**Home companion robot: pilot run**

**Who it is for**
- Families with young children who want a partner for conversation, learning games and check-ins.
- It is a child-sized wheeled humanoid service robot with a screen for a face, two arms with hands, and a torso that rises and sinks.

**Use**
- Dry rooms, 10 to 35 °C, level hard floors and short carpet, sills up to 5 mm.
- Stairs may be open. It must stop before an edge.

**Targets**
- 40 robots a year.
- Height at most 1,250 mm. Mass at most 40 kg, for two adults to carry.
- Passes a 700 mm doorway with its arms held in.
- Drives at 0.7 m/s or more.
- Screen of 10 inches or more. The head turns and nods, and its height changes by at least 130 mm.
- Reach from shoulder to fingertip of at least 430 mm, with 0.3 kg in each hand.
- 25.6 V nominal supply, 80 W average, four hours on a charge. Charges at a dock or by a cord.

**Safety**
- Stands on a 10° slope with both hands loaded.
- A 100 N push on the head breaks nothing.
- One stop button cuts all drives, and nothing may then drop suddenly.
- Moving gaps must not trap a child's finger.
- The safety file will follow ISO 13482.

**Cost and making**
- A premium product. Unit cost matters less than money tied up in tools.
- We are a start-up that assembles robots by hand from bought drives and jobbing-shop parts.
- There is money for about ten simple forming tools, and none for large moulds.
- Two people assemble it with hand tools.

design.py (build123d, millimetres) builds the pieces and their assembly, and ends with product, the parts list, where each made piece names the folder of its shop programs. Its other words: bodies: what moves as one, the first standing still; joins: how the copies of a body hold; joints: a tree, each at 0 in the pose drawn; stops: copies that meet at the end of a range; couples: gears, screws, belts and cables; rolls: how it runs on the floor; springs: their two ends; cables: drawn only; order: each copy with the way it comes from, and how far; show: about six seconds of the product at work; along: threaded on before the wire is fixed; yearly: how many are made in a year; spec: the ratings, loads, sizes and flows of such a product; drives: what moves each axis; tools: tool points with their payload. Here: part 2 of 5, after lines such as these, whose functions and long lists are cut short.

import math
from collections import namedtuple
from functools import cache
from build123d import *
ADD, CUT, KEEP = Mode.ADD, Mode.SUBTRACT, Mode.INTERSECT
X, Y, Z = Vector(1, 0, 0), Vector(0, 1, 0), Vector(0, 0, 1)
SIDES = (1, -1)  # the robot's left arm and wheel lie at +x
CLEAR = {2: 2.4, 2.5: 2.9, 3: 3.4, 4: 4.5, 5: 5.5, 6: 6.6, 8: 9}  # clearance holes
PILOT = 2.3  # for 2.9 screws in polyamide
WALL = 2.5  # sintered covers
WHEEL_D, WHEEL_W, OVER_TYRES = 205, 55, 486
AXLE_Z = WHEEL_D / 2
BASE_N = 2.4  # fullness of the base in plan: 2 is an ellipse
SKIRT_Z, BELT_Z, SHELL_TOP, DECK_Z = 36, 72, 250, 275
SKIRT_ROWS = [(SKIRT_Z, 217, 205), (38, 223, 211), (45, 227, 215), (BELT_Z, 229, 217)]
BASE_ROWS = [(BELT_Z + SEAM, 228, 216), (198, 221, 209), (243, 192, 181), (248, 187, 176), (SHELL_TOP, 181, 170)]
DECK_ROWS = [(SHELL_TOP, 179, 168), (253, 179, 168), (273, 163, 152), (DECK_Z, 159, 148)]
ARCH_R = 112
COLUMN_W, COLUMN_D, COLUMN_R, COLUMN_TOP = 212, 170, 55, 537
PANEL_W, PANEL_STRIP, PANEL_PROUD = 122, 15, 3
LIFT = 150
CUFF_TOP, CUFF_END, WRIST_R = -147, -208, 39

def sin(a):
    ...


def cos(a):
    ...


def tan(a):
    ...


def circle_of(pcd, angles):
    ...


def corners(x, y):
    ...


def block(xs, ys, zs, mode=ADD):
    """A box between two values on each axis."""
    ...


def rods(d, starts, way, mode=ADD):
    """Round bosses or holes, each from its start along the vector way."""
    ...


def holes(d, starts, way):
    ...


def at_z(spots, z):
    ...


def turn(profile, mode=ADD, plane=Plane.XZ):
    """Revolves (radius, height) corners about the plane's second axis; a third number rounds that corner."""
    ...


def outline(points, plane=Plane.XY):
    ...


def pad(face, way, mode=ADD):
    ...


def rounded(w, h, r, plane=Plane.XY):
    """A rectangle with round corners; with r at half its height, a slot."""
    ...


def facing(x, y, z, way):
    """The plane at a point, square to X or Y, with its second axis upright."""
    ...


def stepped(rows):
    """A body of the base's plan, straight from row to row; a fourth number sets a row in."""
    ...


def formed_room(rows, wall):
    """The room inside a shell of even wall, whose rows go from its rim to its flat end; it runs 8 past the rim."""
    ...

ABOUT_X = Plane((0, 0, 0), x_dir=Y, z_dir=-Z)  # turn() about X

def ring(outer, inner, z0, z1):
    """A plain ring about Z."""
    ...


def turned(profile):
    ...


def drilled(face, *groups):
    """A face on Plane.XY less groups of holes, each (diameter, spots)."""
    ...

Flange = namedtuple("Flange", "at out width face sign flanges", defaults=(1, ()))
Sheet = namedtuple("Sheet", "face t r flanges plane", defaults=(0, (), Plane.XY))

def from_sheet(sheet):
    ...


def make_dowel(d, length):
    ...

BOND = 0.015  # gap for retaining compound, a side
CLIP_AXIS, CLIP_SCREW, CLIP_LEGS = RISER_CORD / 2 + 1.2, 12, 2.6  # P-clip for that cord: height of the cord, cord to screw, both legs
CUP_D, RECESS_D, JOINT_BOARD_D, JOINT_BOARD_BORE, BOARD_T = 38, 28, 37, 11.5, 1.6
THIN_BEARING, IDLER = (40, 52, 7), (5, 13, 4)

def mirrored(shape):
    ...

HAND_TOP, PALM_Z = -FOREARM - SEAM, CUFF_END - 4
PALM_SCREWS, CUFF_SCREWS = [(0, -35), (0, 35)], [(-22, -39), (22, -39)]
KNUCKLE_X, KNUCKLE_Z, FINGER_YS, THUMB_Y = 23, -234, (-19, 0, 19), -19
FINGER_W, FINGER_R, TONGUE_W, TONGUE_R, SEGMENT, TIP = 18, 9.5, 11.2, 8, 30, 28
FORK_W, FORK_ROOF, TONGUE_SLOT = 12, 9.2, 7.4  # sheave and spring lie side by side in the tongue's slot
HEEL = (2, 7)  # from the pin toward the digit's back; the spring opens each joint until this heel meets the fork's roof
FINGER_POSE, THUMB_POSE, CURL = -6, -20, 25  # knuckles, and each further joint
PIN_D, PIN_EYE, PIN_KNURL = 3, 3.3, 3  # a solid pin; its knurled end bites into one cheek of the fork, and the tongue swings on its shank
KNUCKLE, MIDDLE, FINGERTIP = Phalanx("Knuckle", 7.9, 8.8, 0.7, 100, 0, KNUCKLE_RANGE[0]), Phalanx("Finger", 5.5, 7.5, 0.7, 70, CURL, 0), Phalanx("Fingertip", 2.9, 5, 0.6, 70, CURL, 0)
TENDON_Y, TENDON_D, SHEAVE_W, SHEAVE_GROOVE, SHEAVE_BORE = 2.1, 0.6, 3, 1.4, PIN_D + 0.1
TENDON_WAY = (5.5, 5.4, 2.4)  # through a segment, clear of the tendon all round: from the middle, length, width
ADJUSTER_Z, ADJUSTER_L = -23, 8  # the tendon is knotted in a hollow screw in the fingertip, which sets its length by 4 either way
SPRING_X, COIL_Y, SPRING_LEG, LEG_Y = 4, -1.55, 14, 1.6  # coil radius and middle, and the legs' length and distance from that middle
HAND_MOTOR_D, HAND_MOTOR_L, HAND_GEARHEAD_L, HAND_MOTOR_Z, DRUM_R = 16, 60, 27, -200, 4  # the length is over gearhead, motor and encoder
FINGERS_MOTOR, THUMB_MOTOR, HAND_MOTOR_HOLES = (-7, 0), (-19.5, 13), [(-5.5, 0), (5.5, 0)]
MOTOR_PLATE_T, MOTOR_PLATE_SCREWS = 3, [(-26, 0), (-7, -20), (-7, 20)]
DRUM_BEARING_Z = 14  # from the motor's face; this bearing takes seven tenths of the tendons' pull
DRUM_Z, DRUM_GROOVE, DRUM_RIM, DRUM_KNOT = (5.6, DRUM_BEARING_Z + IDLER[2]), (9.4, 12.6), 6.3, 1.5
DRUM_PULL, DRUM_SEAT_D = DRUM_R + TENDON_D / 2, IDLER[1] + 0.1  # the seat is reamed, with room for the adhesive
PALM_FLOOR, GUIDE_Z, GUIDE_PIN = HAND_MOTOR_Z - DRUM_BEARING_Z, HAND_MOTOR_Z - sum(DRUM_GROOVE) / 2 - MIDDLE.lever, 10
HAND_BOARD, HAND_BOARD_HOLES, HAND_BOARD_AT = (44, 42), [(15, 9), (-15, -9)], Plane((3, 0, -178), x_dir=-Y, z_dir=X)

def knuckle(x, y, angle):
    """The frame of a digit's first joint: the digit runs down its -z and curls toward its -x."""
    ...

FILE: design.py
# A set of digits on one drum: its side of the palm, its motor, its phalanges, the knuckles' places and pose, and the drum's range.
Digits = namedtuple("Digits", "name side motor phalanges ys pose span")
FINGERS = Digits("fingers", 1, FINGERS_MOTOR, (KNUCKLE, MIDDLE, FINGERTIP), FINGER_YS, FINGER_POSE, (-114, 92))
THUMB = Digits("thumb", -1, THUMB_MOTOR, (KNUCKLE, FINGERTIP), (THUMB_Y,), THUMB_POSE, (-84, 97))


def guide(side, digits, y):
    """The frame of a digit's guide sheave: the tendon comes from the drum along its x, and falls straight onto the knuckle's sheave."""
    drop = (knuckle(side * digits.side * KNUCKLE_X, y, 0) * Pos(-KNUCKLE.lever, TENDON_Y, GUIDE_Z - KNUCKLE_Z)).position
    reach = drop - Vector(side * digits.motor[0], digits.motor[1], GUIDE_Z)
    way = reach.normalized().rotate(Axis.Z, -side * math.degrees(math.asin(DRUM_PULL / reach.length)))
    return Plane(drop - way * MIDDLE.lever, x_dir=way, z_dir=Z)


def palm(side):
    """The digits are the same on both hands, so that the tendons' lanes are not mirrored with the rest."""
    screws, seat = [(side * x, y) for x, y in MOTOR_PLATE_SCREWS], HAND_MOTOR_Z - MOTOR_PLATE_T
    with BuildPart() as part:
        pad(outline([(-32, PALM_Z), (-31, -222, 5), (0, -246, 9), (31, -222, 5), (32, PALM_Z)], Plane.XZ.offset(29)), Y * 58)
        fillet([e for e in part.edges() if abs(e.center().Y) > 28 and e.center().Z < PALM_Z - 1], 2)
        pad(outline([(-24, PALM_Z), (-22, -221, 6), (0, -238, 8), (22, -221, 6), (24, PALM_Z)], Plane.XZ.offset(29)), Y * -2)  # raised plate
        holes(3, [(0, -31, -227)], Y * 0.8)  # and its dimple
        rods(2 * WRIST_R, [(0, 0, CUFF_END)], Z * -4)
        pad(rounded(58, 24, 8, Plane((0, -33, CUFF_END))), Z * -4)  # lip under the cuff
        pad(rounded(48, 51, 3, Plane((side * -4.5, 0, CUFF_END))), Z * (PALM_FLOOR - CUFF_END), CUT)  # the tendons fan out here
        rods(7, at_z(screws, PALM_FLOOR), Z * (seat - PALM_FLOOR))
        holes(PILOT, at_z(screws, seat), Z * -9)
        for digits in (FINGERS, THUMB):
            x, ys = side * digits.side * KNUCKLE_X, (digits.ys[0] - FINGER_W / 2, digits.ys[-1] + FINGER_W / 2)
            rods(2 * FINGER_R, [(x, ys[0], KNUCKLE_Z)], Y * (ys[1] - ys[0]))
            block((x - 8, x + 8), ys, (KNUCKLE_Z, -222))
            holes(PIN_D, [(x, ys[0] - 2, KNUCKLE_Z)], Y * (ys[1] - ys[0] + 4))
            holes(DRUM_SEAT_D, [(side * digits.motor[0], digits.motor[1], PALM_FLOOR)], Z * -(IDLER[2] + 2))
            for y in digits.ys:
                fork, posed, sheave = knuckle(x, y, 0), Plane(knuckle(x, y, digits.pose)), guide(side, digits, y)
                pad(fork * outline([(13, FORK_ROOF), (-9.6, FORK_ROOF), (-9.6, 1), (-18, -12), (13, -12)], Plane.XZ.offset(FORK_W / 2)), Plane(fork).y_dir * FORK_W, CUT)
                holes(2, [posed.from_local_coords((SPRING_X, COIL_Y - LEG_Y, 0))], posed.z_dir * (SPRING_LEG + 0.5))
                pad(sheave.offset(5) * Face.make_rect(2 * MIDDLE.rim + 1, SHEAVE_W + 0.6), Z * -15, CUT)
                pad(sheave * Face.make_rect(PIN_D + 0.1, GUIDE_PIN + 0.4), Z * 5, CUT)  # the tendon draws the guide's pin into this notch
                holes(PIN_D + 0.1, [sheave.origin - sheave.y_dir * (GUIDE_PIN / 2 + 0.2)], sheave.y_dir * (GUIDE_PIN + 0.4))
        holes(3.2, at_z(PALM_SCREWS + CUFF_SCREWS, CUFF_END), Z * -5)
    return part.part


def make_left_palm():
    return palm(1)


def make_right_palm():
    return palm(-1)


def make_hand_motor_plate():
    """It has a seat for the thumb's motor on either side, and so serves both hands; two posts carry the board."""
    foot, back = HAND_MOTOR_Z - MOTOR_PLATE_T, HAND_BOARD_AT.origin.X
    motors = [FINGERS_MOTOR, *[(THUMB_MOTOR[0], s * THUMB_MOTOR[1]) for s in SIDES]]
    with BuildPart() as part:
        plate = outline([(-30, -24, 12), (back, -24, 3), (back, 24, 3), (-30, 24, 12)])
        pad(Plane.XY.offset(foot) * drilled(plate, (6.2, motors), (CLEAR[2], [(x + u, y) for x, y in motors for u, _ in HAND_MOTOR_HOLES]), (3.2, MOTOR_PLATE_SCREWS)), Z * MOTOR_PLATE_T)
        for at in [HAND_BOARD_AT.from_local_coords(spot) for spot in HAND_BOARD_HOLES]:
            block((back - 6, back), (at.Y - 3.5, at.Y + 3.5), (HAND_MOTOR_Z, at.Z + 4))
            holes(1.7, [at], X * -6)
    return part.part


def digit_root(phalanx, length):
    """The tongue on the joint's pin: two plates with a heel, and holes for the springs' legs."""
    heel = outline([(0, 0), (0, TONGUE_R - 0.5), (HEEL[0], FORK_ROOF), (HEEL[1], FORK_ROOF, 1), (TONGUE_R - 0.2, 0)], Plane.XZ.offset(TONGUE_W / 2))
    rods(2 * TONGUE_R, [(0, -TONGUE_W / 2, 0)], Y * TONGUE_W)
    block((-TONGUE_R, TONGUE_R), (-TONGUE_W / 2, TONGUE_W / 2), (0, -12))
    pad(heel.rotate(Axis.Y, -phalanx.stop), Y * TONGUE_W)
    block((-13, 13), (-TONGUE_SLOT / 2, TONGUE_SLOT / 2), (13, -10.4), CUT)
    holes(PIN_EYE, [(0, -10, 0)], Y * 20)
    holes(2, [(SPRING_X, COIL_Y + s * LEG_Y, -10.4) for s in SIDES], Z * (10.4 - length))


def make_finger_segment(phalanx=MIDDLE):
    x, long, wide = TENDON_WAY
    with BuildPart() as part:
        pad(outline([(-FINGER_R, -10.4), (-FINGER_R, -SEGMENT - FINGER_R, FINGER_R - 0.1), (FINGER_R, -SEGMENT - FINGER_R, FINGER_R - 0.1), (FINGER_R, -10.4)], Plane.XZ.offset(FINGER_W / 2)), Y * FINGER_W)
        chamfer(part.edges().filter_by(Axis.Y, reverse=True), 1.6)
        block((-12, 12), (-FORK_W / 2, FORK_W / 2), (FORK_ROOF - SEGMENT, -50), CUT)
        holes(PIN_D, [(0, -10, -SEGMENT)], Y * 20)
        digit_root(phalanx, SEGMENT)
        pad(rounded(long, wide, wide / 2, Plane((-x, TENDON_Y, 0))), Z * -SEGMENT, CUT)
    return part.part


def make_knuckle_segment():
    return make_finger_segment(KNUCKLE)


PAD = (11, 9, 1.5)


def make_fingertip():
    with BuildPart() as part:
        pad(outline([(-FINGER_R + 1, -10.4), (-FINGER_R + 1, -TIP, 5), (FINGER_R - 2, -TIP, 9), (FINGER_R, -10.4)], Plane.XZ.offset(FINGER_W / 2)), Y * FINGER_W)
        fillet([e for e in part.edges().filter_by(Axis.Y, reverse=True) if e.center().Z < -11], 2.5)
        digit_root(FINGERTIP, 16)
        holes(3.4, [(-FINGERTIP.lever, TENDON_Y, -10.4)], Z * -TIP)  # the adjuster cuts its thread here
    return part.part


def make_tendon_adjuster():
    with BuildPart() as part:
        turn([(1, 0), (2, 0), (2, ADJUSTER_L - 0.5), (1.5, ADJUSTER_L), (0.5, ADJUSTER_L), (0.5, 3), (1, 3)])
        block((-2, 2), (-0.3, 0.3), (0, 1), CUT)
    return part.part


def make_sheave(phalanx):
    bore, root, rim, half, groove = SHEAVE_BORE / 2, phalanx.lever - TENDON_D / 2, phalanx.rim, SHEAVE_W / 2, SHEAVE_GROOVE / 2
    return turned([(bore, -half), (rim, -half), (rim, -groove), (root, -groove), (root, groove), (rim, groove), (rim, half), (bore, half)])


def finger_pad():
    return Sheet(rounded(PAD[0], PAD[1], 2), PAD[2])


def make_finger_pad():
    return from_sheet(finger_pad())


def make_finger_spring(phalanx):
    """Opens the joint. One leg lies in the segment, the other in the piece before it; free, they stand further back by the wind-up."""
    wire, lean = phalanx.wire, phalanx.lean
    half = LEG_Y + wire / 2
    with BuildPart() as part:
        rods(2 * SPRING_X + wire, [(0, -half, 0)], Y * 2 * half)
        holes(2 * SPRING_X - wire, [(0, -half, 0)], Y * 2 * half)
        rods(wire - 0.02, [(SPRING_X, LEG_Y, 0)], Z * -SPRING_LEG)
        rods(wire - 0.02, [(SPRING_X * cos(lean), -LEG_Y, SPRING_X * sin(lean))], Vector(-sin(lean), 0, cos(lean)) * SPRING_LEG)
    return part.part


def make_hinge_pin(length):
    """The knurl's crests stand 3.35 across; they are drawn only as far as the hole's wall"""
    with BuildPart() as part:
        add(make_dowel(PIN_D, length))
        with BuildSketch():
            with PolarLocations(PIN_D / 2, 12):
                Rectangle(0.25, 0.25, rotation=45)
        extrude(amount=PIN_KNURL, mode=CUT)
    return part.part


def make_spring_sleeve():
    """Centres the spring's coil on the pin, and keeps the sheave in its lane."""
    return ring(6, 3.2, -2, 2)


def make_hand_motor():
    with BuildPart() as part:
        r = HAND_MOTOR_D / 2
        turn([(1.55, 1), (3, 1), (3, 0), (r, 0), (r, -HAND_GEARHEAD_L), (r - 0.3, -HAND_GEARHEAD_L), (r - 0.3, -HAND_MOTOR_L), (0, -HAND_MOTOR_L), (0, -5), (1.55, -5)])
        holes(2, at_z(HAND_MOTOR_HOLES, 0), Z * -4)
    return part.part


def make_hand_motor_shaft():
    with BuildPart() as part:
        rods(3, [(0, 0, -4.9)], Z * 17.9)
        block((1, 2), (-2, 2), (3, 13), CUT)
    return part.part


def drum_blank():
    """Hub, two rims and a journal."""
    (foot, top), (low, high), journal = DRUM_Z, DRUM_GROOVE, IDLER[0] / 2 - BOND
    return [(0, foot), (DRUM_R, foot), (DRUM_R, low - 1), (DRUM_RIM, low - 1), (DRUM_RIM, low), (DRUM_R, low), (DRUM_R, high), (DRUM_RIM, high), (DRUM_RIM, high + 1),
            (3.2, high + 1), (3.2, DRUM_BEARING_Z), (journal, DRUM_BEARING_Z), (journal, top - 0.3), (journal - 0.3, top), (0, top)]


def drum_bore():
    """Fits the motor's 3 mm shaft with its flat."""
    with BuildSketch() as sketch:
        Circle(1.52)
        with Locations((2.02, 0)):
            Rectangle(2, 4, mode=CUT)
    return sketch.sketch.face()


def make_tendon_drum():
    with BuildPart() as part:
        turn(drum_blank())
        pad(drum_bore(), Z * DRUM_Z[1], CUT)
        holes(DRUM_KNOT, [(-4.9, 0, DRUM_GROOVE[0])], Z * -1)  # the tendons are knotted behind this hole
    return part.part


def make_hand_board():
    return from_sheet(Sheet(drilled(rounded(*HAND_BOARD, 6), (2.4, HAND_BOARD_HOLES)), BOARD_T))


# ---------------------------------------------------------------- Chassis and wheels
CHASSIS, CHASSIS_Z, CHASSIS_T = (360, 390, 110), 61, 4
FLOOR_Z = CHASSIS_Z + CHASSIS_T
DECK_PLATE, DECK_PLATE_Z, DECK_PLATE_T = (330, 310, 120), 242, 5
DECK_TOP = DECK_PLATE_Z + DECK_PLATE_T
POSTS = corners(118, 76) + [(0, 142), (0, -142)]
CASTORS, SKIRT_POSTS, WELL_SCREWS = corners(82, 159), corners(118, 42), corners(173, 45)
# The base drives 0.8 m/s only straight ahead, and only while both floor sensors in the front bar see floor; they warn 440 before a wheel meets an edge, and that stop takes 400.
# In reverse, in turns and near edges it drives 0.25 m/s; the six cliff sensors under the chassis warn 70 or more before, and that stop takes 60.
# Both stops hold for a floor of friction 0.4, with 0.1 s to read the sensors and brake. It gathers speed at 0.5 m/s2.
CLIFF_TILT, CLIFF_BACK, CLIFF_BODY = 60, 8, (14, 9, 14)  # from upright; from the skirt's underside back to the lens; width, height, length
CLIFF_SENSORS = [Pos(x, y, SKIRT_Z) * Rot(0, 0, a) for x, y, a in ((0, -185, 180), (162, -124, 220), (-162, -124, 140), (0, 185, 0), (162, 124, -40), (-162, 124, 40))]
CLIFF_EYE, CLIFF_EARS, CLIFF_EAR_T = Rot(CLIFF_TILT, 0, 0) * Pos(0, 0, CLIFF_BACK), [(-13, -5), (13, -5)], 4.5
CLIFF_WINDOW = (20, 33, 5.5)  # in the skirt: width, length and corner; it clears a cone of 25 degrees from the whole lens
LEAD_GROMMET, CLIFF_HOLES = 12, [(-32, -148), (120, -100), (-120, -100), (32, 148), (135, 84), (-135, 84)]  # for their leads
SKIRT_T, SHELL_T = 3.3, 2.8  # as formed

# Battery and power board each stand on a tray, and come out downward through the chassis once the skirt is off.
TRAY_Y, TRAY_T, TRAY_SCREWS = 80, 3, corners(48, 51)
BATTERY, BATTERY_SOCKET, BATTERY_PLAY = (180, 76, 165), (36, -20), 1.2
STRAP_AT, STRAP_W, STRAP_FOOT, FOAM_T = (108, 102), 36, 24, 6
POWER_BOARD, POWER_BOARD_AT = (170, 84), (0, -TRAY_Y, CHASSIS_Z + 15)
POWER_PLUGS = {"battery": (58, 32), "charge": (30, 36), "dock": (15, 36), "drives": (-17, 32), "left riser": (-39, 32), "right riser": (-61, 32),
               "stop": (56, -34), "switch": (30, -34), "drivers": (14, -34), "cliffs": (-24, -34), "ranges": (-48, -34), "lidar": (-67, -34)}
POWER_BOARD_HOLES = corners(79, 36) + [(0, 36), (0, -36)]
DRIVER, DRIVER_XS, DRIVER_Y = (56, 68, 20), (-66, 0, 66), -92
DRIVER_FOOT, DRIVER_HOLES = 4, [(-22, -29), (22, 29)]
# Both swing links trail from a low pivot ahead of the axle, so that both tyres carry the same load when they drive or brake.
LINK_X, LINK_T, PIVOT_Y, PIVOT_DROP, SPRING_Y = 138, 32, -95, 18, 60
BUMP, DROOP = 3.5, 7  # the wheel rises 6 and drops 12: it keeps its grip while the castors cross a sill
MOTOR_WINDOW = (95, 90, 32)  # in the chassis, for the motor to drop into: middle, length, width
BRACKET_HOLES = corners(10, 11)
PIVOT_BOLTS = [(LINK_X + LINK_T / 2 + x, PIVOT_Y + y) for x, y in BRACKET_HOLES]
SPRING_POST = (LINK_X + LINK_T / 2, SPRING_Y)
WHEEL_MOTOR_BOLTS = circle_of(44, (45, 135, 225, 315))
WHEEL_BEARING = (15, 32, 9)
HUB_X, AXLE_END, RIM_R, CAP_D = 190, 226, 84, 144
SPRING_FITTED = 60
COLUMN_BOLTS, BLOCK_BOLTS, RING_BOLTS = corners(60, 45), circle_of(45, (0, 90, 180, 270)), corners(33, 69)
RISER_D, RISERS, STOP_LEAD, HALL_LEAD = 24, [(84, 0), (-84, 0)], (40, 134), (33, -50)  # cable holes in the deck
DECK_CLIP_Y = -34


def both_ends(spots):
    """The spots and their copies half a turn round."""
    return [*spots, *[(-x, -y) for x, y in spots]]


def both_sides(spots):
    """The left wheel's spots and, mirrored, the right one's."""
    return [*spots, *[(-x, y) for x, y in spots]]


def chassis_plate():
    threads = SKIRT_POSTS + WELL_SCREWS + both_sides([STRAP_AT] + PIVOT_BOLTS) + both_ends([(x, y + TRAY_Y) for x, y in TRAY_SCREWS])
    ears = [tuple((place * Pos(ear)).position)[:2] for place in CLIFF_SENSORS for ear in CLIFF_EARS]
    with BuildSketch() as sketch:
        add(drilled(rounded(*CHASSIS), (CLEAR[6], POSTS), (8.5, CASTORS), (4, threads), (3, ears), (CLEAR[5], both_sides([SPRING_POST])), (LEAD_GROMMET, CLIFF_HOLES)))
        Circle(20, mode=CUT)  # for the lift motor's brake
        with Locations(*both_sides([(MOTOR_WINDOW[0], 0)])):
            RectangleRounded(*MOTOR_WINDOW[1:], 6, mode=CUT)
        with Locations((0, TRAY_Y)):
            RectangleRounded(BATTERY[0] + 2 * BATTERY_PLAY, BATTERY[1] + 2 * BATTERY_PLAY, 3, mode=CUT)
        with Locations((0, -TRAY_Y)):
            RectangleRounded(POWER_BOARD[0] + 6, POWER_BOARD[1] + 6, 4, mode=CUT)
    return Sheet(sketch.sketch.face(), CHASSIS_T)


def make_chassis_plate():
    return from_sheet(chassis_plate())


def service_tray():
    """Its corners are left out, to pass the castors."""
    with BuildSketch() as sketch:
        Rectangle(POWER_BOARD[0] + 2, POWER_BOARD[1])
        Rectangle(108, 112)
        fillet(sketch.vertices(), 4)
    return Sheet(drilled(sketch.sketch.face(), (CLEAR[4], TRAY_SCREWS), (3, POWER_BOARD_HOLES)), TRAY_T)


def make_service_tray():
    return from_sheet(service_tray())


def deck_plate():
    clips = [(s * (RISERS[0][0] + CLIP_SCREW), DECK_CLIP_Y) for s in SIDES]
    drivers = [(x + u, DRIVER_Y + v) for x in DRIVER_XS for u, v in DRIVER_HOLES]
    return Sheet(drilled(rounded(*DECK_PLATE), (CLEAR[6], POSTS), (CLEAR[8], COLUMN_BOLTS), (CLEAR[5], BLOCK_BOLTS), (18, [(0, 0)]), (RISER_D, RISERS), (LEAD_GROMMET, [STOP_LEAD, HALL_LEAD]), (4, RING_BOLTS + clips), (3, drivers)), DECK_PLATE_T)


def make_deck_plate():
    return from_sheet(deck_plate())


def post(d, length, thread, depth):
    r, t = d / 2, thread / 2
    return turned([(t, 0), (r - 0.5, 0), (r, 0.5), (r, length - 0.5), (r - 0.5, length), (t, length), (t, length - depth), (0, length - depth), (0, depth), (t, depth)])


CHASSIS_POST = (16, DECK_PLATE_Z - FLOOR_Z, 6, 16)


def make_chassis_post():
    return post(*CHASSIS_POST)


def make_skirt_spacer():
    return ring(10, 4.3, 0, CHASSIS_Z - SKIRT_Z - SKIRT_T)


def battery_strap():
    t, r, w = 2, 2, STRAP_W
    foot = Flange((0, BATTERY[2] - 2 * r - t), (0, 1), w, drilled(Pos(0, STRAP_FOOT / 2) * Face.make_rect(w, STRAP_FOOT), (CLEAR[4], [(0, STRAP_AT[0] - BATTERY[0] / 2 - BATTERY_PLAY - t - r)])), 1)
    leg = outline([(-w / 2, 0), (w / 2, 0), (w / 2, foot.at[1]), (-w / 2, foot.at[1])])
    half = BATTERY[0] / 2 + BATTERY_PLAY - r
    return Sheet(Face.make_rect(2 * half, w), t, r, [Flange((s * half, 0), (s, 0), w, leg, -1, [foot]) for s in SIDES])


def make_battery_strap():
    return from_sheet(battery_strap())


def make_battery_pad():
    """Under the strap; the battery squeezes it by a third."""
    return from_sheet(Sheet(Face.make_rect(150, 30), FOAM_T))


def make_battery():
    with BuildPart() as part:
        Box(*BATTERY, align=(Align.CENTER, Align.CENTER, Align.MIN))
        fillet(part.edges().filter_by(Axis.Y), 3)
        pad(rounded(30, 14, 2, Plane((*BATTERY_SOCKET, BATTERY[2]))), Z * -12, CUT)  # XT60 socket
    return part.part


def make_power_board():
    return from_sheet(Sheet(drilled(rounded(*POWER_BOARD, 3), (3.2, POWER_BOARD_HOLES)), BOARD_T))


def make_board_spacer():
    return ring(6, 3.2, 0, POWER_BOARD_AT[2] - CHASSIS_Z)


def make_motor_driver():
    w, d, h = DRIVER
    with BuildPart() as part:
        pad(drilled(rounded(w, d, 3), (CLEAR[3], DRIVER_HOLES)), Z * -DRIVER_FOOT)
        block((-w / 2, w / 2), (-23, 23), (-DRIVER_FOOT, -h))
        block((-16, 16), (23, 32), (-DRIVER_FOOT, -13))  # plug-in terminals
    return part.part


CASTOR_WHEEL, CASTOR_TRAIL, CASTOR_HEAD, CASTOR_FORK = (50, 18), 15, 9, 24  # diameter and width; seat to the underside of the head; over the fork's legs
CASTOR_AXLE = CASTOR_WHEEL[0] / 2 - CHASSIS_Z


def make_castor_stem():
    return turned([(0, 15), (3, 15), (4, 14), (4, 0), (11, 0), (11, -3), (4, -3), (4, -CASTOR_HEAD), (0, -CASTOR_HEAD)])


def make_castor_hood():
    half, x, z = CASTOR_FORK / 2, CASTOR_TRAIL, CASTOR_AXLE
    with BuildPart() as part:
        pad(outline([(-11, -5.5), (15, -5.5), (x + 7, z - 7, 6), (x - 7, z - 7, 6), (-11, -CASTOR_HEAD)], Plane.XZ.offset(half)), Y * CASTOR_FORK)
        block((-30, 30), (2 - half, half - 2), (-CASTOR_HEAD, -CHASSIS_Z), CUT)
        rods(CASTOR_FORK - 2, [(0, 0, -3.1)], Z * -3)
        holes(6.2, [(x, -half, z)], Y * CASTOR_FORK)
        holes(8.2, [(0, 0, 0)], Z * -CASTOR_HEAD)
    return part.part


def make_castor_wheels():
    r, w, hub, end = CASTOR_WHEEL[0] / 2, CASTOR_WHEEL[1] / 2, CASTOR_FORK / 2 - 2.2, CASTOR_FORK / 2 + 0.5
    with BuildPart() as part:
        turn([(0, -end), (3, -end), (3, -hub), (6, -hub), (7, -w), (r, -w, 3), (r, w, 3), (7, w), (6, hub), (3, hub), (3, end), (0, end)], plane=Plane((CASTOR_TRAIL, 0, CASTOR_AXLE)))
    return part.part


def make_cliff_sensor():
    """It looks along -z."""
    with BuildPart() as part:
        pad(rounded(*CLIFF_BODY[:2], 1), Z * CLIFF_BODY[2])
        rods(6, [(0, 0, 0)], Z * -1)
    return part.part


def make_cliff_sensor_holder():
    """Hangs from the chassis on two pads, and stays there when the skirt comes off."""
    top, (w, h, _), (ear, y) = CHASSIS_Z - SKIRT_Z, CLIFF_BODY, CLIFF_EARS[1]
    with BuildPart() as part:
        block((-w / 2 - WALL, w / 2 + WALL), (y - 10, y + 1), (SKIRT_T + 3, top - 1.5))
        pad(rounded(2 * ear + 8, 8, 4, Plane((0, y, top - CLIFF_EAR_T))), Z * 3)
        rods(8, at_z(CLIFF_EARS, top), Z * -1.5)
        holes(CLEAR[3], at_z(CLIFF_EARS, top), Z * -CLIFF_EAR_T)
        with Locations(CLIFF_EYE * Pos(0, h / 2, 0)):
            Box(w + 0.4, 20, 60, align=(Align.CENTER, Align.MAX, Align.CENTER), mode=CUT)
    return part.part


# The swing link and what it carries are drawn from the axle's line, with x as on the robot's left.
STOP_Y, BRACKET_T, BUSH_D, BUSH_FLANGE = 25, 3, 16, 3
PIVOT_H = AXLE_Z - PIVOT_DROP - FLOOR_Z
NOSE_Z, PIVOT_SPAN = 8, LINK_T + 2 * (BUSH_FLANGE + 0.3 + BRACKET_T)
BEARING_XS = (LINK_X + 5, LINK_X + LINK_T - 2 - WHEEL_BEARING[2])  # where each bearing starts; the motor's spigot and a lip keep them in


def link_outline():
    """Its toe meets the bracket at full bump, and its heel at full droop."""
    nose, toe, heel, sole, belly = SPRING_Y + 14, PIVOT_Y - STOP_Y, PIVOT_Y + STOP_Y, -PIVOT_DROP - 11.5, -22
    front, rear = [-PIVOT_DROP - (PIVOT_H - BRACKET_T - STOP_Y * sin(a)) / cos(a) for a in (BUMP, DROOP)]
    return outline([(toe, front), (toe + 5, front), (toe + 8, sole, 5.5), (heel - 8, sole, 5.5), (heel - 5, rear), (heel, rear), (heel + 8, belly, 6), (22, belly, 10), (36, -NOSE_Z, 6),
                    (nose, -NOSE_Z, 3), (nose, NOSE_Z, 3), (36, NOSE_Z, 6), (22, 28, 10), (-22, 28, 10), (PIVOT_Y - 6, -3, 10), (toe, belly, 6)])


POST_HOLE, SPRING_POCKET = 15, (21, 3)  # the pocket centres the spring's foot: diameter, depth


def make_swing_link():
    """The left one."""
    with BuildPart() as part:
        pad(Plane.YZ.offset(LINK_X) * drilled(link_outline(), (28, [(0, 0)]), (BUSH_D, [(PIVOT_Y, -PIVOT_DROP)]), (CLEAR[4], WHEEL_MOTOR_BOLTS)), X * LINK_T)
        holes(WHEEL_BEARING[1], [(LINK_X, 0, 0)], X * (LINK_T - 2))
        holes(POST_HOLE, [(*SPRING_POST, -NOSE_Z)], Z * 2 * NOSE_Z)
        holes(SPRING_POCKET[0], [(*SPRING_POST, NOSE_Z)], Z * -SPRING_POCKET[1])
    return part.part


def make_right_swing_link():
    return mirrored(make_swing_link())


def make_bearing_spacer():
    r, high = WHEEL_BEARING[1] / 2 - 0.03, BEARING_XS[1] - BEARING_XS[0] - WHEEL_BEARING[2]
    return turned([(14, 0), (r - 0.3, 0), (r, 0.3), (r, high - 0.3), (r - 0.3, high), (14, high)])


def pivot_bracket():
    t, r, w = BRACKET_T, 3, 56
    half, up = PIVOT_SPAN / 2 - t - r, PIVOT_H - t - r
    ear = drilled(outline([(-w / 2, 0), (w / 2, 0), (w / 2, up), (9, up + 14, 8), (-9, up + 14, 8), (-w / 2, up)]), (10, [(0, up)]))
    return Sheet(drilled(Face.make_rect(2 * half, w), (CLEAR[4], BRACKET_HOLES)), t, r, [Flange((s * half, 0), (s, 0), w, ear) for s in SIDES])


def make_pivot_bracket():
    return from_sheet(pivot_bracket())


def make_pivot_bush():
    return turned([(5.03, -BUSH_FLANGE), (11, -BUSH_FLANGE), (11, 0), (BUSH_D / 2, 0), (BUSH_D / 2, 6.6), (BUSH_D / 2 - 0.4, 7), (5.03, 7)])


def make_pivot_pin():
    r, end = 4.98, PIVOT_SPAN + 0.4
    return turned([(0, -3), (7, -3), (7, 0), (r, 0), (r, end), (4, end), (4, end + 1.05), (r, end + 1.05), (r, end + 3), (r - 0.6, end + 3.6), (0, end + 3.6)])


def clip(outer, groove, t, mouth):
    with BuildPart() as part:
        add(ring(outer, groove, 0, t))
        block((0, outer), (-mouth / 2, mouth / 2), (0, t), CUT)
    return part.part


def make_pivot_clip():
    return clip(16, 8, 1, 6.5)


def make_axle_circlip():
    return clip(19, 14.3, 1, 3)


# With the drive's own weight a tyre carries 60 N, 76 at full bump and 30 at full droop. That leaves 210 N on the castors, which hold 30 N m in pitch.
# They stay down in a stop ahead, even with both arms level and loaded
WHEEL_SPRING = {"wire": 1.6, "outer": 20, "active_coils": 11, "free_length": 83, "fitted_length": SPRING_FITTED}
SPRING_SEAT = AXLE_Z + NOSE_Z - SPRING_POCKET[1] + SPRING_FITTED - FLOOR_Z
SPRING_SPIGOT, SPRING_FLANGE = (16.4, 4), (24, 2)  # of the washer, which centres the spring's head: diameter, height
SPRING_ROD = (10, SPRING_SEAT - SPRING_SPIGOT[1], 5, 13)


def make_spring_post():
    return post(*SPRING_ROD)


def make_spring_washer():
    """The spring bears on z = 0."""
    bore, r, rim, (_, deep), (_, t) = CLEAR[5] / 2, SPRING_SPIGOT[0] / 2, SPRING_FLANGE[0] / 2, SPRING_SPIGOT, SPRING_FLANGE
    return turned([(bore, -deep), (r - 0.8, -deep), (r, 0.8 - deep), (r, 0), (rim, 0), (rim, t), (bore, t)])


def make_wheel_spring():
    return ring(WHEEL_SPRING["outer"], WHEEL_SPRING["outer"] - 2 * WHEEL_SPRING["wire"], 0, SPRING_FITTED)


AXLE_START, HUB_FLAT, AXLE_FLATS = LINK_X - 18, HUB_X + 2, (4, 5.5)  # from the axis to the flats for motor and hub


def make_wheel_axle():
    groove, collar = BEARING_XS[0] - 1.1, BEARING_XS[1] + WHEEL_BEARING[2]
    with BuildPart() as part:
        turn([(0, AXLE_START), (4.4, AXLE_START), (4.98, AXLE_START + 0.6), (4.98, LINK_X + 2.2), (7.1, LINK_X + 2.2), (7.5, LINK_X + 2.6), (7.5, groove), (7.15, groove), (7.15, groove + 1.1), (7.5, groove + 1.1), (7.5, collar),
              (9.5, collar), (9.5, HUB_X), (7.48, HUB_X), (7.48, AXLE_END - 0.6), (6.9, AXLE_END), (3, AXLE_END), (3, AXLE_END - 15), (0, AXLE_END - 15)], plane=ABOUT_X)
        block((AXLE_START, LINK_X), (-6, 6), (AXLE_FLATS[0], 9), CUT)
        block((HUB_FLAT, AXLE_END), (-8, 8), (AXLE_FLATS[1], 9), CUT)
    return part.part


def make_wheel_motor():
    with BuildPart() as part:
        turn([(10.2, LINK_X + 2), (14, LINK_X + 2), (14, BEARING_XS[0]), (15.97, BEARING_XS[0]), (15.97, LINK_X), (26, LINK_X), (26, 88), (28, 88), (28, 54), (25, 54), (25, 30), (22, 26), (0, 26), (0, AXLE_START - 4), (10.2, AXLE_START - 4)], plane=ABOUT_X)
        holes(4, [(LINK_X, y, z) for y, z in WHEEL_MOTOR_BOLTS], X * -10)
    return part.part


def make_wheel_motor_output():
    with BuildPart() as part:
        rods(20.3, [(AXLE_START - 3.9, 0, 0)], X * 21.5)
        with BuildPart(mode=CUT):  # D bore
            rods(10, [(AXLE_START - 1, 0, 0)], X * 20)
            block((AXLE_START - 1, LINK_X + 2), (-6, 6), (AXLE_FLATS[0] + 0.02, 9), CUT)
    return part.part


TYRE_X, CAP_FOOT = (OVER_TYRES / 2 - WHEEL_W, OVER_TYRES / 2 - 1), AXLE_END + 4


# The hub is moulded and its bore broached. The tyre is stretched over the rim's draft, and the cap's barbs catch in three windows.
HUB_WALL, HUB_FILLET, HUB_LEAD, HUB_DRAFT, HUB_CORE_DRAFT = 3, 1.5, 0.6, 0.5, 1  # draft on seats and ribs, and on the hollow's walls
HUB_BORE, HUB_BORE_FLAT, HUB_BOSS_R = 15.2, AXLE_FLATS[1] + 0.1, 11
HUB_RIBS = (6, 1.4, 0.8)  # number, thickness at the edge, radius at the root
HUB_SEAT, HUB_SEAT_R, HUB_SHELF, HUB_LEDGE, CAP_SEAT_R = AXLE_END + 0.5, 20, CAP_FOOT - 0.6, CAP_FOOT + 3.45, CAP_D / 2 + 0.6
BARBS, BARB_SPAN, HUB_WINDOW = (90, 210, 330), 8, (16, 20)  # in degrees; a window's span, and the slope on which its steel shuts


def hub_outside():
    """The hub as the tyre and the cap see it."""
    face, draft, r = TYRE_X[1], tan(HUB_DRAFT), CAP_SEAT_R
    mouth = face - HUB_LEAD
    recess = [(r + HUB_LEAD, face), (r + draft * (mouth - HUB_LEDGE), mouth), (r - draft * (HUB_LEDGE - HUB_SHELF), HUB_SHELF, 1.2)]
    with BuildPart() as part:
        turn([(0, HUB_X), (RIM_R + draft * (face - HUB_X), HUB_X), (RIM_R, face, 1), *recess, (r - 4, HUB_SHELF), (HUB_SEAT_R, HUB_SEAT), (0, HUB_SEAT)], plane=ABOUT_X)
    return part.part


def hub_windows():
    (span, slope), r, foot = HUB_WINDOW, CAP_SEAT_R, HUB_SHELF - HUB_WALL - 1
    section = outline([(r, HUB_LEDGE), (r + HUB_WALL + 1, HUB_LEDGE), (r + HUB_WALL + 1, foot), (r - tan(slope) * (HUB_LEDGE - foot), foot)], ABOUT_X)
    with BuildPart() as part:
        for angle in BARBS:
            revolve(section.rotate(Axis.X, angle - span / 2), Axis.X, span)
    return part.part


def hub_bore(under=0.0):
    """Fits the axle with its flat; seen along x."""
    with BuildSketch() as sketch:
        Circle(HUB_BORE / 2 - under)
        with Locations((0, HUB_BORE_FLAT - under)):
            Rectangle(HUB_BORE, HUB_BORE, align=(Align.CENTER, Align.MIN), mode=CUT)
    return sketch.sketch.face()


def hub_blank():
    """All but the bore, of which it has only the mouth."""
    w, f, draft, boss, (count, t, foot) = HUB_WALL, HUB_FILLET, tan(HUB_CORE_DRAFT), HUB_BOSS_R, HUB_RIBS
    top, web, shelf = TYRE_X[1] - w, HUB_SEAT - w, HUB_SHELF - w
    root, grown, bore, start = t / 2 + tan(HUB_DRAFT) * (TYRE_X[1] - HUB_X), draft * (web - HUB_X), HUB_BORE / 2, HUB_FLAT + 0.2
    with BuildPart() as room:
        turn([(boss, HUB_X), (boss + grown, web, f), (HUB_SEAT_R, web), (CAP_SEAT_R - 4, shelf), (CAP_SEAT_R + w, shelf, 2), (CAP_SEAT_R + w + draft * (top - shelf), top, f),
              (RIM_R - w, top, f), (RIM_R - w + draft * (top - HUB_X), HUB_X)], plane=ABOUT_X)
        rib = outline([(HUB_X, -t / 2), (TYRE_X[1], -root), (TYRE_X[1], root), (HUB_X, t / 2)], Plane.XZ)
        for angle in range(0, 360, 360 // count):
            pad(rib.rotate(Axis.X, angle), Y.rotate(Axis.X, angle) * RIM_R, CUT)
    pockets = []
    for pocket in room.solids():
        flanks = [face for face in pocket.faces().filter_by(GeomType.PLANE) if abs(face.normal_at().X) < 0.1]
        pockets.append(pocket.fillet(foot, [edge for face in flanks for edge in face.edges() if edge.center().X > HUB_X + 1]))
    with BuildPart() as part:
        add(hub_outside())
        add(pockets, mode=CUT)
        add(hub_windows(), mode=CUT)
        turn([(0, HUB_X), (bore + HUB_LEAD / 2, HUB_X), (bore, HUB_X + HUB_LEAD / 2), (bore, start), (0, start)], CUT, ABOUT_X)
    return part.part


def make_wheel_hub():
    with BuildPart() as part:
        add(hub_blank())
        pad(Plane.YZ.offset(HUB_X) * hub_bore(), X * (HUB_SEAT - HUB_X), CUT)
    return part.part


def make_hub_washer():
    return ring(24, 6.4, 0, 2)


def make_wheel_cap():
    r, face, foot = CAP_D / 2, OVER_TYRES / 2 - 1, CAP_FOOT
    with BuildPart() as part:
        turn([(0, face + 1), (24, face + 1, 1), (25, face - 1), (26, face - 0.4), (r - 11, face - 0.4), (r - 10, face - 1.2), (r - 9, face - 0.2), (r + 0.3, face - 0.2, 0.8), (r + 0.3, foot),
              (r - 0.9, foot), (r - 0.9, face - 3), (0, face - 3)], plane=ABOUT_X)
        bead = outline([(r, foot), (r + 0.3, foot), (r + 1.2, foot + 2.6), (r + 1.2, foot + 3.4), (r, foot + 3.4)], ABOUT_X)
        for angle in BARBS:
            revolve(bead.rotate(Axis.X, angle - BARB_SPAN / 2), Axis.X, BARB_SPAN)
        block((face - 2, face), (-3, 3), (r - 1, r + 1), CUT)  # for a blade, to press one barb in
    return part.part


def make_cap_pad():
    """Squeezed by the hub's screw, it holds the cap's barbs against their ledge."""
    return turned([(0, 0), (10, 0), (10, 10), (0, 10)])


TREADS = 40


def make_tyre():
    r, half = WHEEL_D / 2, (TYRE_X[1] - TYRE_X[0]) / 2
    with BuildPart() as part:
        turn([(RIM_R, -half + 3), (RIM_R + 3, -half), (r - 3, -half, 11), (r, 0, 150), (r - 3, half, 11), (RIM_R + 3, half), (RIM_R, half - 1)])
        with PolarLocations(r + 1, TREADS, 180 / TREADS):
            Box(8, 1.6, WHEEL_W + 2, mode=CUT)
    return part.part


# ---------------------------------------------------------------- Base covers
WELL_X = 182
DECK_OPENING = (200, 118, 30)
FRONT_BAR, FRONT_BAR_Z, FRONT_EYES = (250, 50), 112, (-97, -52, 0, 52, 97)
FLOOR_DIP, FLOOR_SPLAY = 15, 22  # the outer two watch the floor ahead of the tyres: down from level, and outward.
REAR_BAR, REAR_BAR_Z, REAR_EYES = (228, 42), 160, (-88, -38, 0, 38, 88)
BUMPER, PORT_Z, PORT_FRAME = (356, 50), 95, (226, 36)
PORTS = [(56, 84), (-30, 28), (-84, 28)]  # middle and width: contacts for the dock, socket for the charger, power switch
PORT_FLOOR, PORT_H = 194, 28
STOP_AT, STOP_TRAVEL = (0, 120, DECK_Z), 3.5
ARCH_LIP, LINE_D, LINE_DEEP = 8, 1.5, 0.7  # a routed line bounds the lip of each wheel arch, and another runs up from it


def belt(grow, way):
    """The front or rear of the base's upright wall, moved out by grow."""
    wires = []
    for z, a, b in BASE_ROWS[:2]:
        points = [Vector(x, way.Y * (b + grow) * (1 - abs(x / (a + grow)) ** BASE_N) ** (1 / BASE_N), z) for x in range(-190, 191, 20)]
        wires.append(Wire([Edge.make_spline(points, parameters=list(range(len(points)))), *Wire.make_polygon([points[-1], (190, 0, z), (-190, 0, z), points[0]], close=False).edges()]))
    return Solid.make_loft(wires, ruled=True)


def belt_y(x, z):
    (z0, a0, b0), (z1, a1, b1) = BASE_ROWS[:2]
    f = (z - z0) / (z1 - z0)
    return (b0 + f * (b1 - b0)) * (1 - abs(x / (a0 + f * (a1 - a0))) ** BASE_N) ** (1 / BASE_N)


def arch(r):
    """The wheel arch's outline as seen along x."""
    return outline([(-r, 0), (r, 0), (r, AXLE_Z + r, r - 0.01), (-r, AXLE_Z + r, r - 0.01)])


def bar_opening(size):
    return size[0] - 10, size[1] - 10, size[1] / 2 - 5


PORT_OPENING = (PORT_FRAME[0] - 8, PORT_FRAME[1] - 3, 4.5)
SHELL_WINDOWS = [(bar_opening(FRONT_BAR), FRONT_BAR_Z, -Y), (bar_opening(REAR_BAR), REAR_BAR_Z, Y), (PORT_OPENING, PORT_Z, Y)]


def shell_lines():
    r = ARCH_R + ARCH_LIP
    with BuildPart() as part:
        pad(Plane.YZ.offset(-250) * arch(r + LINE_D / 2), X * 500)
        block((-250, 250), (-LINE_D / 2, LINE_D / 2), (AXLE_Z, BASE_ROWS[2][0] - 1))
        pad(Plane.YZ.offset(-250) * arch(r - LINE_D / 2), X * 500, CUT)
        block((-250, 250), (-130, 130), (0, BASE_ROWS[0][0]), CUT)
        add(stepped([(*row, LINE_DEEP) for row in BASE_ROWS[:3]]), mode=CUT)
    return part.part


def make_base_shell():
    with BuildPart() as part:
        add(stepped(BASE_ROWS))
        add(formed_room(BASE_ROWS, SHELL_T), mode=CUT)
        for s in SIDES:
            pad(Plane.YZ.offset(s * WELL_X) * arch(ARCH_R), X * s * 60, CUT)
        add(shell_lines(), mode=CUT)
        for size, z, way in SHELL_WINDOWS:
            pad(rounded(*size, facing(0, way.Y * 170, z, way)), way * 60, CUT)
        top = Plane.XY.offset(DECK_TOP - 1)
        pad(rounded(*DECK_OPENING, top), Z * 6, CUT)
        holes(16, at_z(POSTS + [STOP_LEAD], top.origin.Z), Z * 6)
        holes(CLEAR[5], at_z(RING_BOLTS, top.origin.Z), Z * 6)
    return part.part


CASTOR_HOLE, CASTOR_HOLE_DEEP = 82, 8  # it runs out in the skirt's rounded edge


def skirt_notch(side):
    x = side * (WELL_X - 0.5)
    return outline([(x, -ARCH_R, 6), (side * 250, -ARCH_R), (side * 250, ARCH_R), (x, ARCH_R, 6)])


def cliff_window(place):
    return rounded(*CLIFF_WINDOW, Plane(place * Pos(0, 0, -1)))


def make_skirt():
    with BuildPart() as part:
        add(stepped(SKIRT_ROWS))
        add(formed_room(SKIRT_ROWS[::-1], SKIRT_T), mode=CUT)
        for s in SIDES:
            pad(skirt_notch(s), Z * 100, CUT)
        holes(CASTOR_HOLE, at_z(CASTORS, SKIRT_Z), Z * CASTOR_HOLE_DEEP)
        holes(CLEAR[4], at_z(SKIRT_POSTS, SKIRT_Z - 1), Z * (SKIRT_T + 1.01))
        for place in CLIFF_SENSORS:
            pad(cliff_window(place), Z * (SKIRT_T + 2), CUT)
    return part.part


WELL_TAB = 4


def make_wheel_well():
    """A hatch: with it off, the swing link comes out through the arch with its motor and spring."""
    with BuildPart() as part:
        pad(Plane.YZ.offset(WELL_X) * arch(ARCH_R - 0.2), X * 50)
        pad(Plane.YZ.offset(WELL_X + 2.5) * arch(ARCH_R - 2.4), X * 50, CUT)
        add(stepped([(SKIRT_Z + 4, 221, 209), (46, 226, 214), *[(z, a - 0.4, b - 0.4) for z, a, b in BASE_ROWS[:3]]]), mode=KEEP)
        pad(rounded(52, 28, 14, Plane((WELL_X, 0, AXLE_Z - 3), x_dir=Z, z_dir=X)), X * 3, CUT)  # the axle's travel
        for x, y in WELL_SCREWS[::3]:  # tabs under the chassis
            block((x - 7, WELL_X + 1), (y - 7, y + 7), (CHASSIS_Z - WELL_TAB, CHASSIS_Z))
            holes(CLEAR[4], [(x, y, CHASSIS_Z)], Z * -WELL_TAB)
    return part.part


def sensor_bar(size, z, eyes, way, proud):
    """A rimmed bar that lies on the shell and reaches through it, with a socket for each sensor."""
    seat, plug = facing(0, way.Y * 150, z, way), bar_opening(size)
    with BuildPart() as recess:
        pad(rounded(size[0] - 9, size[1] - 9, size[1], seat), way * 100)
        add(belt(proud - 1.8, way), mode=CUT)
    with BuildPart() as core:
        pad(rounded(plug[0] - 0.6, plug[1] - 0.6, plug[1], seat), way * 100)
        add(belt(-6, way), mode=CUT)
    with BuildPart() as part:
        pad(rounded(*size, size[1], seat), way * 100)
        add(belt(0.1, way), mode=CUT)
        add(core.part)
        add(belt(proud, way), mode=KEEP)
        add(recess.part, mode=CUT)
        for x in eyes:
            eye = eye_at(x, z, way, proud)
            rods(EYE_D + 4, [eye.offset(-5).origin], eye.z_dir * -11)
            holes(EYE_D + 0.4, [eye.offset(20).origin], eye.z_dir * -40)
    return part.part


EYE_D, FRONT_PROUD, REAR_PROUD = 19, 3, 9


def watches_floor(x, way):
    return way == -Y and abs(x) == FRONT_EYES[-1]


def eye_at(x, z, way, proud):
    """The plane of a sensor's face."""
    at = Vector(x, way.Y * (belt_y(x, z) + proud - 3), z)
    if watches_floor(x, way):
        look = Vector(math.copysign(sin(FLOOR_SPLAY), x), -cos(FLOOR_SPLAY)) * cos(FLOOR_DIP) - Z * sin(FLOOR_DIP)
        return Plane(at - look * 2, z_dir=look)
    return facing(*at, way)


def make_front_sensor_bar():
    return sensor_bar(FRONT_BAR, FRONT_BAR_Z, FRONT_EYES, -Y, FRONT_PROUD)


def make_rear_sensor_bar():
    return sensor_bar(REAR_BAR, REAR_BAR_Z, REAR_EYES, Y, REAR_PROUD)


def make_range_sensor():
    r = EYE_D / 2
    return turned([(0, -0.4), (2, -0.6), (4, -1.6), (r - 3, -1.6), (r - 2, 0), (r, 0), (r, -20), (0, -20)])


def make_lidar():
    """Its nose looks out of the front bar's middle socket."""
    r = EYE_D / 2
    with BuildPart() as part:
        turn([(0, -1.6), (r - 2.5, -1.6), (r - 2, 0), (r, 0), (r, -16), (0, -16)])
        pad(rounded(40, 30, 3, Plane.XY.offset(-16)), Z * -18)
    return part.part


def make_rear_bumper():
    w, h = BUMPER
    seat, foot = facing(0, 100, 0, Y), BASE_ROWS[0][0] + 0.2
    with BuildPart() as recess:
        pad(rounded(*PORT_FRAME, 7, facing(0, 150, PORT_Z, Y)), Y * 100)
        add(belt(1.5, Y), mode=CUT)
    with BuildPart() as core:
        pad(rounded(PORT_OPENING[0] - 0.6, PORT_OPENING[1] - 0.6, 4, facing(0, PORT_FLOOR - 3, PORT_Z, Y)), Y * 50)
    with BuildPart() as part:
        pad(outline([(-w / 2, foot), (w / 2, foot), (w / 2, foot + h, 16), (-w / 2, foot + h, 16)], seat), Y * 130)
        add(belt(0.1, Y), mode=CUT)
        add(core.part)
        add(belt(3, Y), mode=KEEP)
        add(recess.part, mode=CUT)
        for x, wide in PORTS:
            pad(rounded(wide, PORT_H, 3, facing(x, PORT_FLOOR, PORT_Z, Y)), Y * 40, CUT)
        holes(16.4, [(x, PORT_FLOOR, PORT_Z) for x, _ in PORTS[1:]], Y * -4)
        holes(6.4, [(x, PORT_FLOOR, PORT_Z) for x in CONTACT_XS], Y * -4)
    return part.part


CONTACT_XS = [PORTS[0][0] + s * 20 for s in SIDES]


def make_charge_contact():
    with BuildPart() as part:
        pad(rounded(30, 18, 3), Z * 2)
        rods(6, [(0, 0, 0)], Z * -12)
    return part.part

def panel_unit(head, high, d, deep):
    """A button for a round hole; the panel's face lies on z = 0."""
    return turned([(0, high - 1), (head / 2 - 3, high - 1), (head / 2 - 3, high), (head / 2, high, 1), (head / 2, 0), (d / 2, 0), (d / 2, -deep), (0, -deep)])


def make_stop_button():
    """Bezel, barrel and contacts; the deck's face lies on z = 0."""
    return turned([(0, -21), (11, -21), (11, 0), (21, 0), (21, 12), (5.1, 12), (5.1, 8), (7.1, 8), (7.1, 6 - STOP_TRAVEL), (0, 6 - STOP_TRAVEL)])


def make_stop_button_head():
    """Struck from above, it latches; a twist frees it."""
    return turned([(0, 6), (7, 6), (7, 8), (5, 8), (5, 17), (21.3, 17), (21.3, STOP_TRAVEL + 0.5), (24, STOP_TRAVEL + 0.5), (24, 22, 3), (0, 22)])


def make_charge_socket():
    return turned([(1, -9), (1, 0), (0, 0), (0, -20), (8, -20), (8, 0), (10, 0), (10, 2, 1), (3, 2), (3, -9)])


def make_power_switch():
    return panel_unit(20, 3, 16, 20)


def make_panel_nut(d):
    with BuildPart() as part:
        with BuildSketch():
            RegularPolygon(d / 2 + 2, 6, major_radius=False)
            Circle(d / 2, mode=CUT)
        extrude(amount=3)
    return part.part


COLUMN_FOOT = SHELL_TOP + 3


def column_plan(grow=0.0, z=0.0):
    return rounded(COLUMN_W + 2 * grow, COLUMN_D + 2 * grow, COLUMN_R + grow, Plane.XY.offset(z))


def column_room(gap, z, high):
    """The column with its two panels, and a gap all round."""
    with BuildPart() as part:
        pad(column_plan(gap, z), Z * high)
        pad(rounded(PANEL_W + 2 * gap, COLUMN_D + 2 * PANEL_PROUD + 2 * gap, 1 + gap / 2, Plane.XY.offset(z)), Z * high)
    return part.part


def make_deck_ring():
    with BuildPart() as room:
        add(stepped([(SHELL_TOP - 1, *[v - WALL for v in DECK_ROWS[0][1:]]), *[(z - 1, a - WALL, b - WALL) for z, a, b in DECK_ROWS[1:2]], (DECK_Z - WALL, DECK_ROWS[2][1] - WALL, DECK_ROWS[2][2] - WALL)]))
        add(column_room(3, SHELL_TOP - 1, 30), mode=CUT)
    with BuildPart() as part:
        add(stepped(DECK_ROWS))
        add(room.part, mode=CUT)
        add(column_room(0.3, COLUMN_FOOT, 30), mode=CUT)
        pad(column_plan(-WALL - 0.3, COLUMN_FOOT), Z * 5)  # lip inside the covers
        pad(column_plan(-WALL - 2.5, COLUMN_FOOT), Z * 5, CUT)
        pad(rounded(*DECK_OPENING, Plane.XY.offset(SHELL_TOP)), Z * 3, CUT)
        holes(CLEAR[4], at_z(RING_BOLTS, SHELL_TOP), Z * 3)
        holes(22.4, [STOP_AT], Z * -3)
        for s in SIDES:  # the base's seam line runs on up the slope
            (z0, a0, _), (z1, a1, _) = DECK_ROWS[1:3]
            holes(1, [(s * (a0 + 2), 0, z0 - 2.5)], Vector(s * (a1 - a0), 0, z1 - z0) * 1.3)
    return part.part


# ---------------------------------------------------------------- Lift
OUTER_TUBE, INNER_TUBE, TUBE_WALL = (114, 84), (101, 71), 2.5
OUTER_TOP, INNER_FOOT, FRAME_Z = 512, 412, 672
INNER_BOLTS, SLIDER_ZS, SLIDER, PEG_D, PEG_PITCH = corners(42, 27), (425, 498), (44, 22, 3.4), 8, 26
SLIDER_LEAD = 1
# A shim under each slider takes up the scatter of the extrusions: it is picked from 0.1 to 0.9, in steps of 0.05, so that the lift has 0.2 of play each way across.
SHIM_T, SHIM_HOLE = 0.5, 8.5
PEGS, PEG_L = [(s * PEG_PITCH / 2, 0) for s in SIDES], SHIM_T + TUBE_WALL
NUT_BOLTS, NUT_PLATE_T = circle_of(32, (45, 135, 225, 315)), 6
# The nut floats, and so finds the screw's axis: the plate rests on its flange, four sleeves keep it from turning, and a keeper on the sleeves stands just clear of the plate.
NUT_D, NUT_FLANGE_D, NUT_FLOAT, NUT_SLEEVE, KEEPER_T = 22, 42, 1.5, (6, 6.5), 3
BLOCK_D, BLOCK_H, LIFT_MOTOR_BOLTS = 56, 52, circle_of(32, (45, 135, 225, 315))
BLOCK_FOOT = DECK_PLATE_Z - BLOCK_H
COUPLING_Z, COUPLING_L, SET_SCREW_ZS = BLOCK_FOOT + 6, 32, (8, 24)
TOP_PLATE_T, LEDGE = 3, COLUMN_TOP - OUTER_TOP
COVER_SCREWS = corners(88, 48) + corners(30, 76) + corners(96, 27)
# A magnet in the inner tube works a Hall switch through the outer one at each end of the stroke: they home the encoder and stop the motor.
MAGNET_Z, HALL_SWITCH = 457, (20, 6, 8)
SIDE_PANEL_W, CORNER_LINE = 80, 55


def tube_section(size, spots, lobe, inside):
    """A box section with a screw channel at each corner."""
    with BuildSketch() as sketch:
        RectangleRounded(*size, 3)
        RectangleRounded(size[0] - 2 * TUBE_WALL, size[1] - 2 * TUBE_WALL, 1, mode=CUT)
        with Locations(*spots):
            RectangleRounded(lobe, lobe, 3)
        if not inside:
            RectangleRounded(size[0] - 2 * TUBE_WALL, size[1] - 2 * TUBE_WALL, 1, mode=CUT)
    return sketch.sketch.face()


def outer_section():
    return tube_section(OUTER_TUBE, COLUMN_BOLTS, 15, False)


def inner_section():
    return tube_section(INNER_TUBE, INNER_BOLTS, 14, True)


def make_outer_lift_tube():
    with BuildPart() as part:
        pad(Plane.XY.offset(DECK_TOP) * outer_section(), Z * (OUTER_TOP - DECK_TOP))
        holes(8, at_z(COLUMN_BOLTS, DECK_TOP), Z * 18)
        holes(8, at_z(COLUMN_BOLTS, OUTER_TOP), Z * -18)
    return part.part


SLIDERS = [Location(facing(w.X * INNER_TUBE[0] / 2, w.Y * INNER_TUBE[1] / 2, z, w)) for z in SLIDER_ZS for w in (X, Y, -X, -Y)]


def make_inner_lift_tube():
    with BuildPart() as part:
        pad(Plane.XY.offset(INNER_FOOT) * inner_section(), Z * (FRAME_Z - INNER_FOOT))
        holes(6, at_z(INNER_BOLTS, INNER_FOOT), Z * 15)
        holes(6, at_z(INNER_BOLTS, FRAME_Z), Z * -15)
        for place in SLIDERS:
            holes(PEG_D, [(place * Pos(s * PEG_PITCH / 2, 0, 0)).position for s in SIDES], Plane(place).z_dir * -TUBE_WALL)
        holes(PEG_D, [(0, -INNER_TUBE[1] / 2, MAGNET_Z)], Y * TUBE_WALL)
    return part.part


def make_lift_slider():
    with BuildPart() as part:
        pad(rounded(*SLIDER[:2], 4), Z * SLIDER[2])
        chamfer(part.faces().sort_by(Axis.Z)[-1].edges(), SLIDER_LEAD)  # leads it into the outer tube
        rods(PEG_D + 0.08, at_z(PEGS, 0), Z * -PEG_L)
    return part.part


def slider_shim():
    # The middle thickness of the set is drawn
    return Sheet(drilled(rounded(*SLIDER[:2], 4), (SHIM_HOLE, PEGS)), SHIM_T)


def make_slider_shim():
    return from_sheet(slider_shim())


def make_lift_magnet():
    return turned([(0, 0), (PEG_D / 2 - 0.03, 0), (PEG_D / 2 - 0.03, 3), (0, 3)])


def make_hall_switch():
    with BuildPart() as part:
        Box(*HALL_SWITCH, align=(Align.CENTER, Align.MAX, Align.CENTER))
    return part.part


def nut_plate():
    lobe = NUT_SLEEVE[0] + 2 * NUT_FLOAT
    with BuildSketch() as sketch:
        add(drilled(rounded(*INNER_TUBE, 3), (NUT_D + 2 * NUT_FLOAT, [(0, 0)]), (CLEAR[6], INNER_BOLTS)))
        for angle in (45, 135):
            SlotCenterToCenter(2 * math.hypot(*NUT_BOLTS[0]), lobe, rotation=angle, mode=CUT)
    return Sheet(sketch.sketch.face(), NUT_PLATE_T)


def make_nut_plate():
    return from_sheet(nut_plate())


def make_lift_nut():
    with BuildPart() as part:
        turn([(6.05, -5), (NUT_FLANGE_D / 2, -5), (NUT_FLANGE_D / 2, 0), (NUT_D / 2, 0), (NUT_D / 2, 20), (6.05, 20)])
        holes(4, at_z(NUT_BOLTS, 0), Z * -5)
    return part.part


def make_nut_sleeve():
    return ring(NUT_SLEEVE[0], 4.2, 0, NUT_SLEEVE[1])


def nut_keeper():
    return Sheet(drilled(Face(Wire.make_circle(NUT_FLANGE_D / 2 + 3)), (NUT_D + 0.4, [(0, 0)]), (CLEAR[4], NUT_BOLTS)), KEEPER_T)


def make_nut_keeper():
    return from_sheet(nut_keeper())


def make_lift_screw():
    foot, top = COUPLING_Z + COUPLING_L / 2 + 1, INNER_FOOT + 24
    with BuildPart() as part:
        turn([(0, foot), (4, foot), (4, DECK_PLATE_Z), (6, DECK_PLATE_Z), (6, top - 1.5), (4.5, top), (0, top)])
        block((3, 5), (-4, 4), (foot, foot + 13), CUT)
    return part.part


def make_lift_bearing_block():
    r, top = BLOCK_D / 2, DECK_PLATE_Z
    with BuildPart() as part:
        turn([(11.3, top), (r - 0.5, top), (r, top - 0.5), (r, BLOCK_FOOT + 0.5), (r - 0.5, BLOCK_FOOT), (12.55, BLOCK_FOOT), (12.55, BLOCK_FOOT + 3), (9.5, BLOCK_FOOT + 3), (9.5, top - 14), (11, top - 14), (11, top - 0.3)])
        holes(5, at_z(BLOCK_BOLTS, top), Z * -12)
        holes(CLEAR[4], at_z(LIFT_MOTOR_BOLTS, top), Z * -BLOCK_H)
        holes(7.5, at_z(LIFT_MOTOR_BOLTS, top), Z * -13)
        holes(6, [(0, 0, COUPLING_Z + z) for z in SET_SCREW_ZS], X * r)  # for the set screws' key
    return part.part


def make_lift_coupling():
    with BuildPart() as part:
        turn([(4, 0), (8.5, 0), (9, 0.5), (9, COUPLING_L - 1), (6, COUPLING_L - 1), (6, COUPLING_L), (4, COUPLING_L)])
        holes(4, [(0, 0, z) for z in SET_SCREW_ZS], X * 9)
    return part.part


def make_lift_motor():
    with BuildPart() as part:
        turn([(4.05, 2.5), (12.5, 2.5), (12.5, 0), (21, 0), (21, -32), (20.5, -32), (20.5, -99), (17, -99), (17, -136), (0, -136), (0, -10), (4.05, -10)])
        holes(4, at_z(LIFT_MOTOR_BOLTS, 0), Z * -8)
    return part.part


def make_lift_motor_shaft():
    with BuildPart() as part:
        rods(7.98, [(0, 0, -9.9)], Z * 31.4)
        block((3, 5), (-4, 4), (6, 22), CUT)
    return part.part


BUFFERS = [(0, -31), (0, 31)]


def make_lift_buffer():
    return turned([(0, 0), (6, 0), (5, INNER_FOOT - NUT_PLATE_T - LIFT - DECK_TOP, 1), (0, INNER_FOOT - NUT_PLATE_T - LIFT - DECK_TOP)])


def column_top_plate():
    """Ties the column's covers to the lift, and stops the sliders from leaving it."""
    with BuildSketch() as sketch:
        add(drilled(column_plan(-WALL - 0.5), (CLEAR[8], COLUMN_BOLTS), (CLEAR[3], COVER_SCREWS), (RISER_D, RISERS)))
        RectangleRounded(INNER_TUBE[0] + 3, INNER_TUBE[1] + 3, 4, mode=CUT)
    return Sheet(sketch.sketch.face(), TOP_PLATE_T)


def make_column_top_plate():
    return from_sheet(column_top_plate())


COVER_H = COLUMN_TOP - COLUMN_FOOT
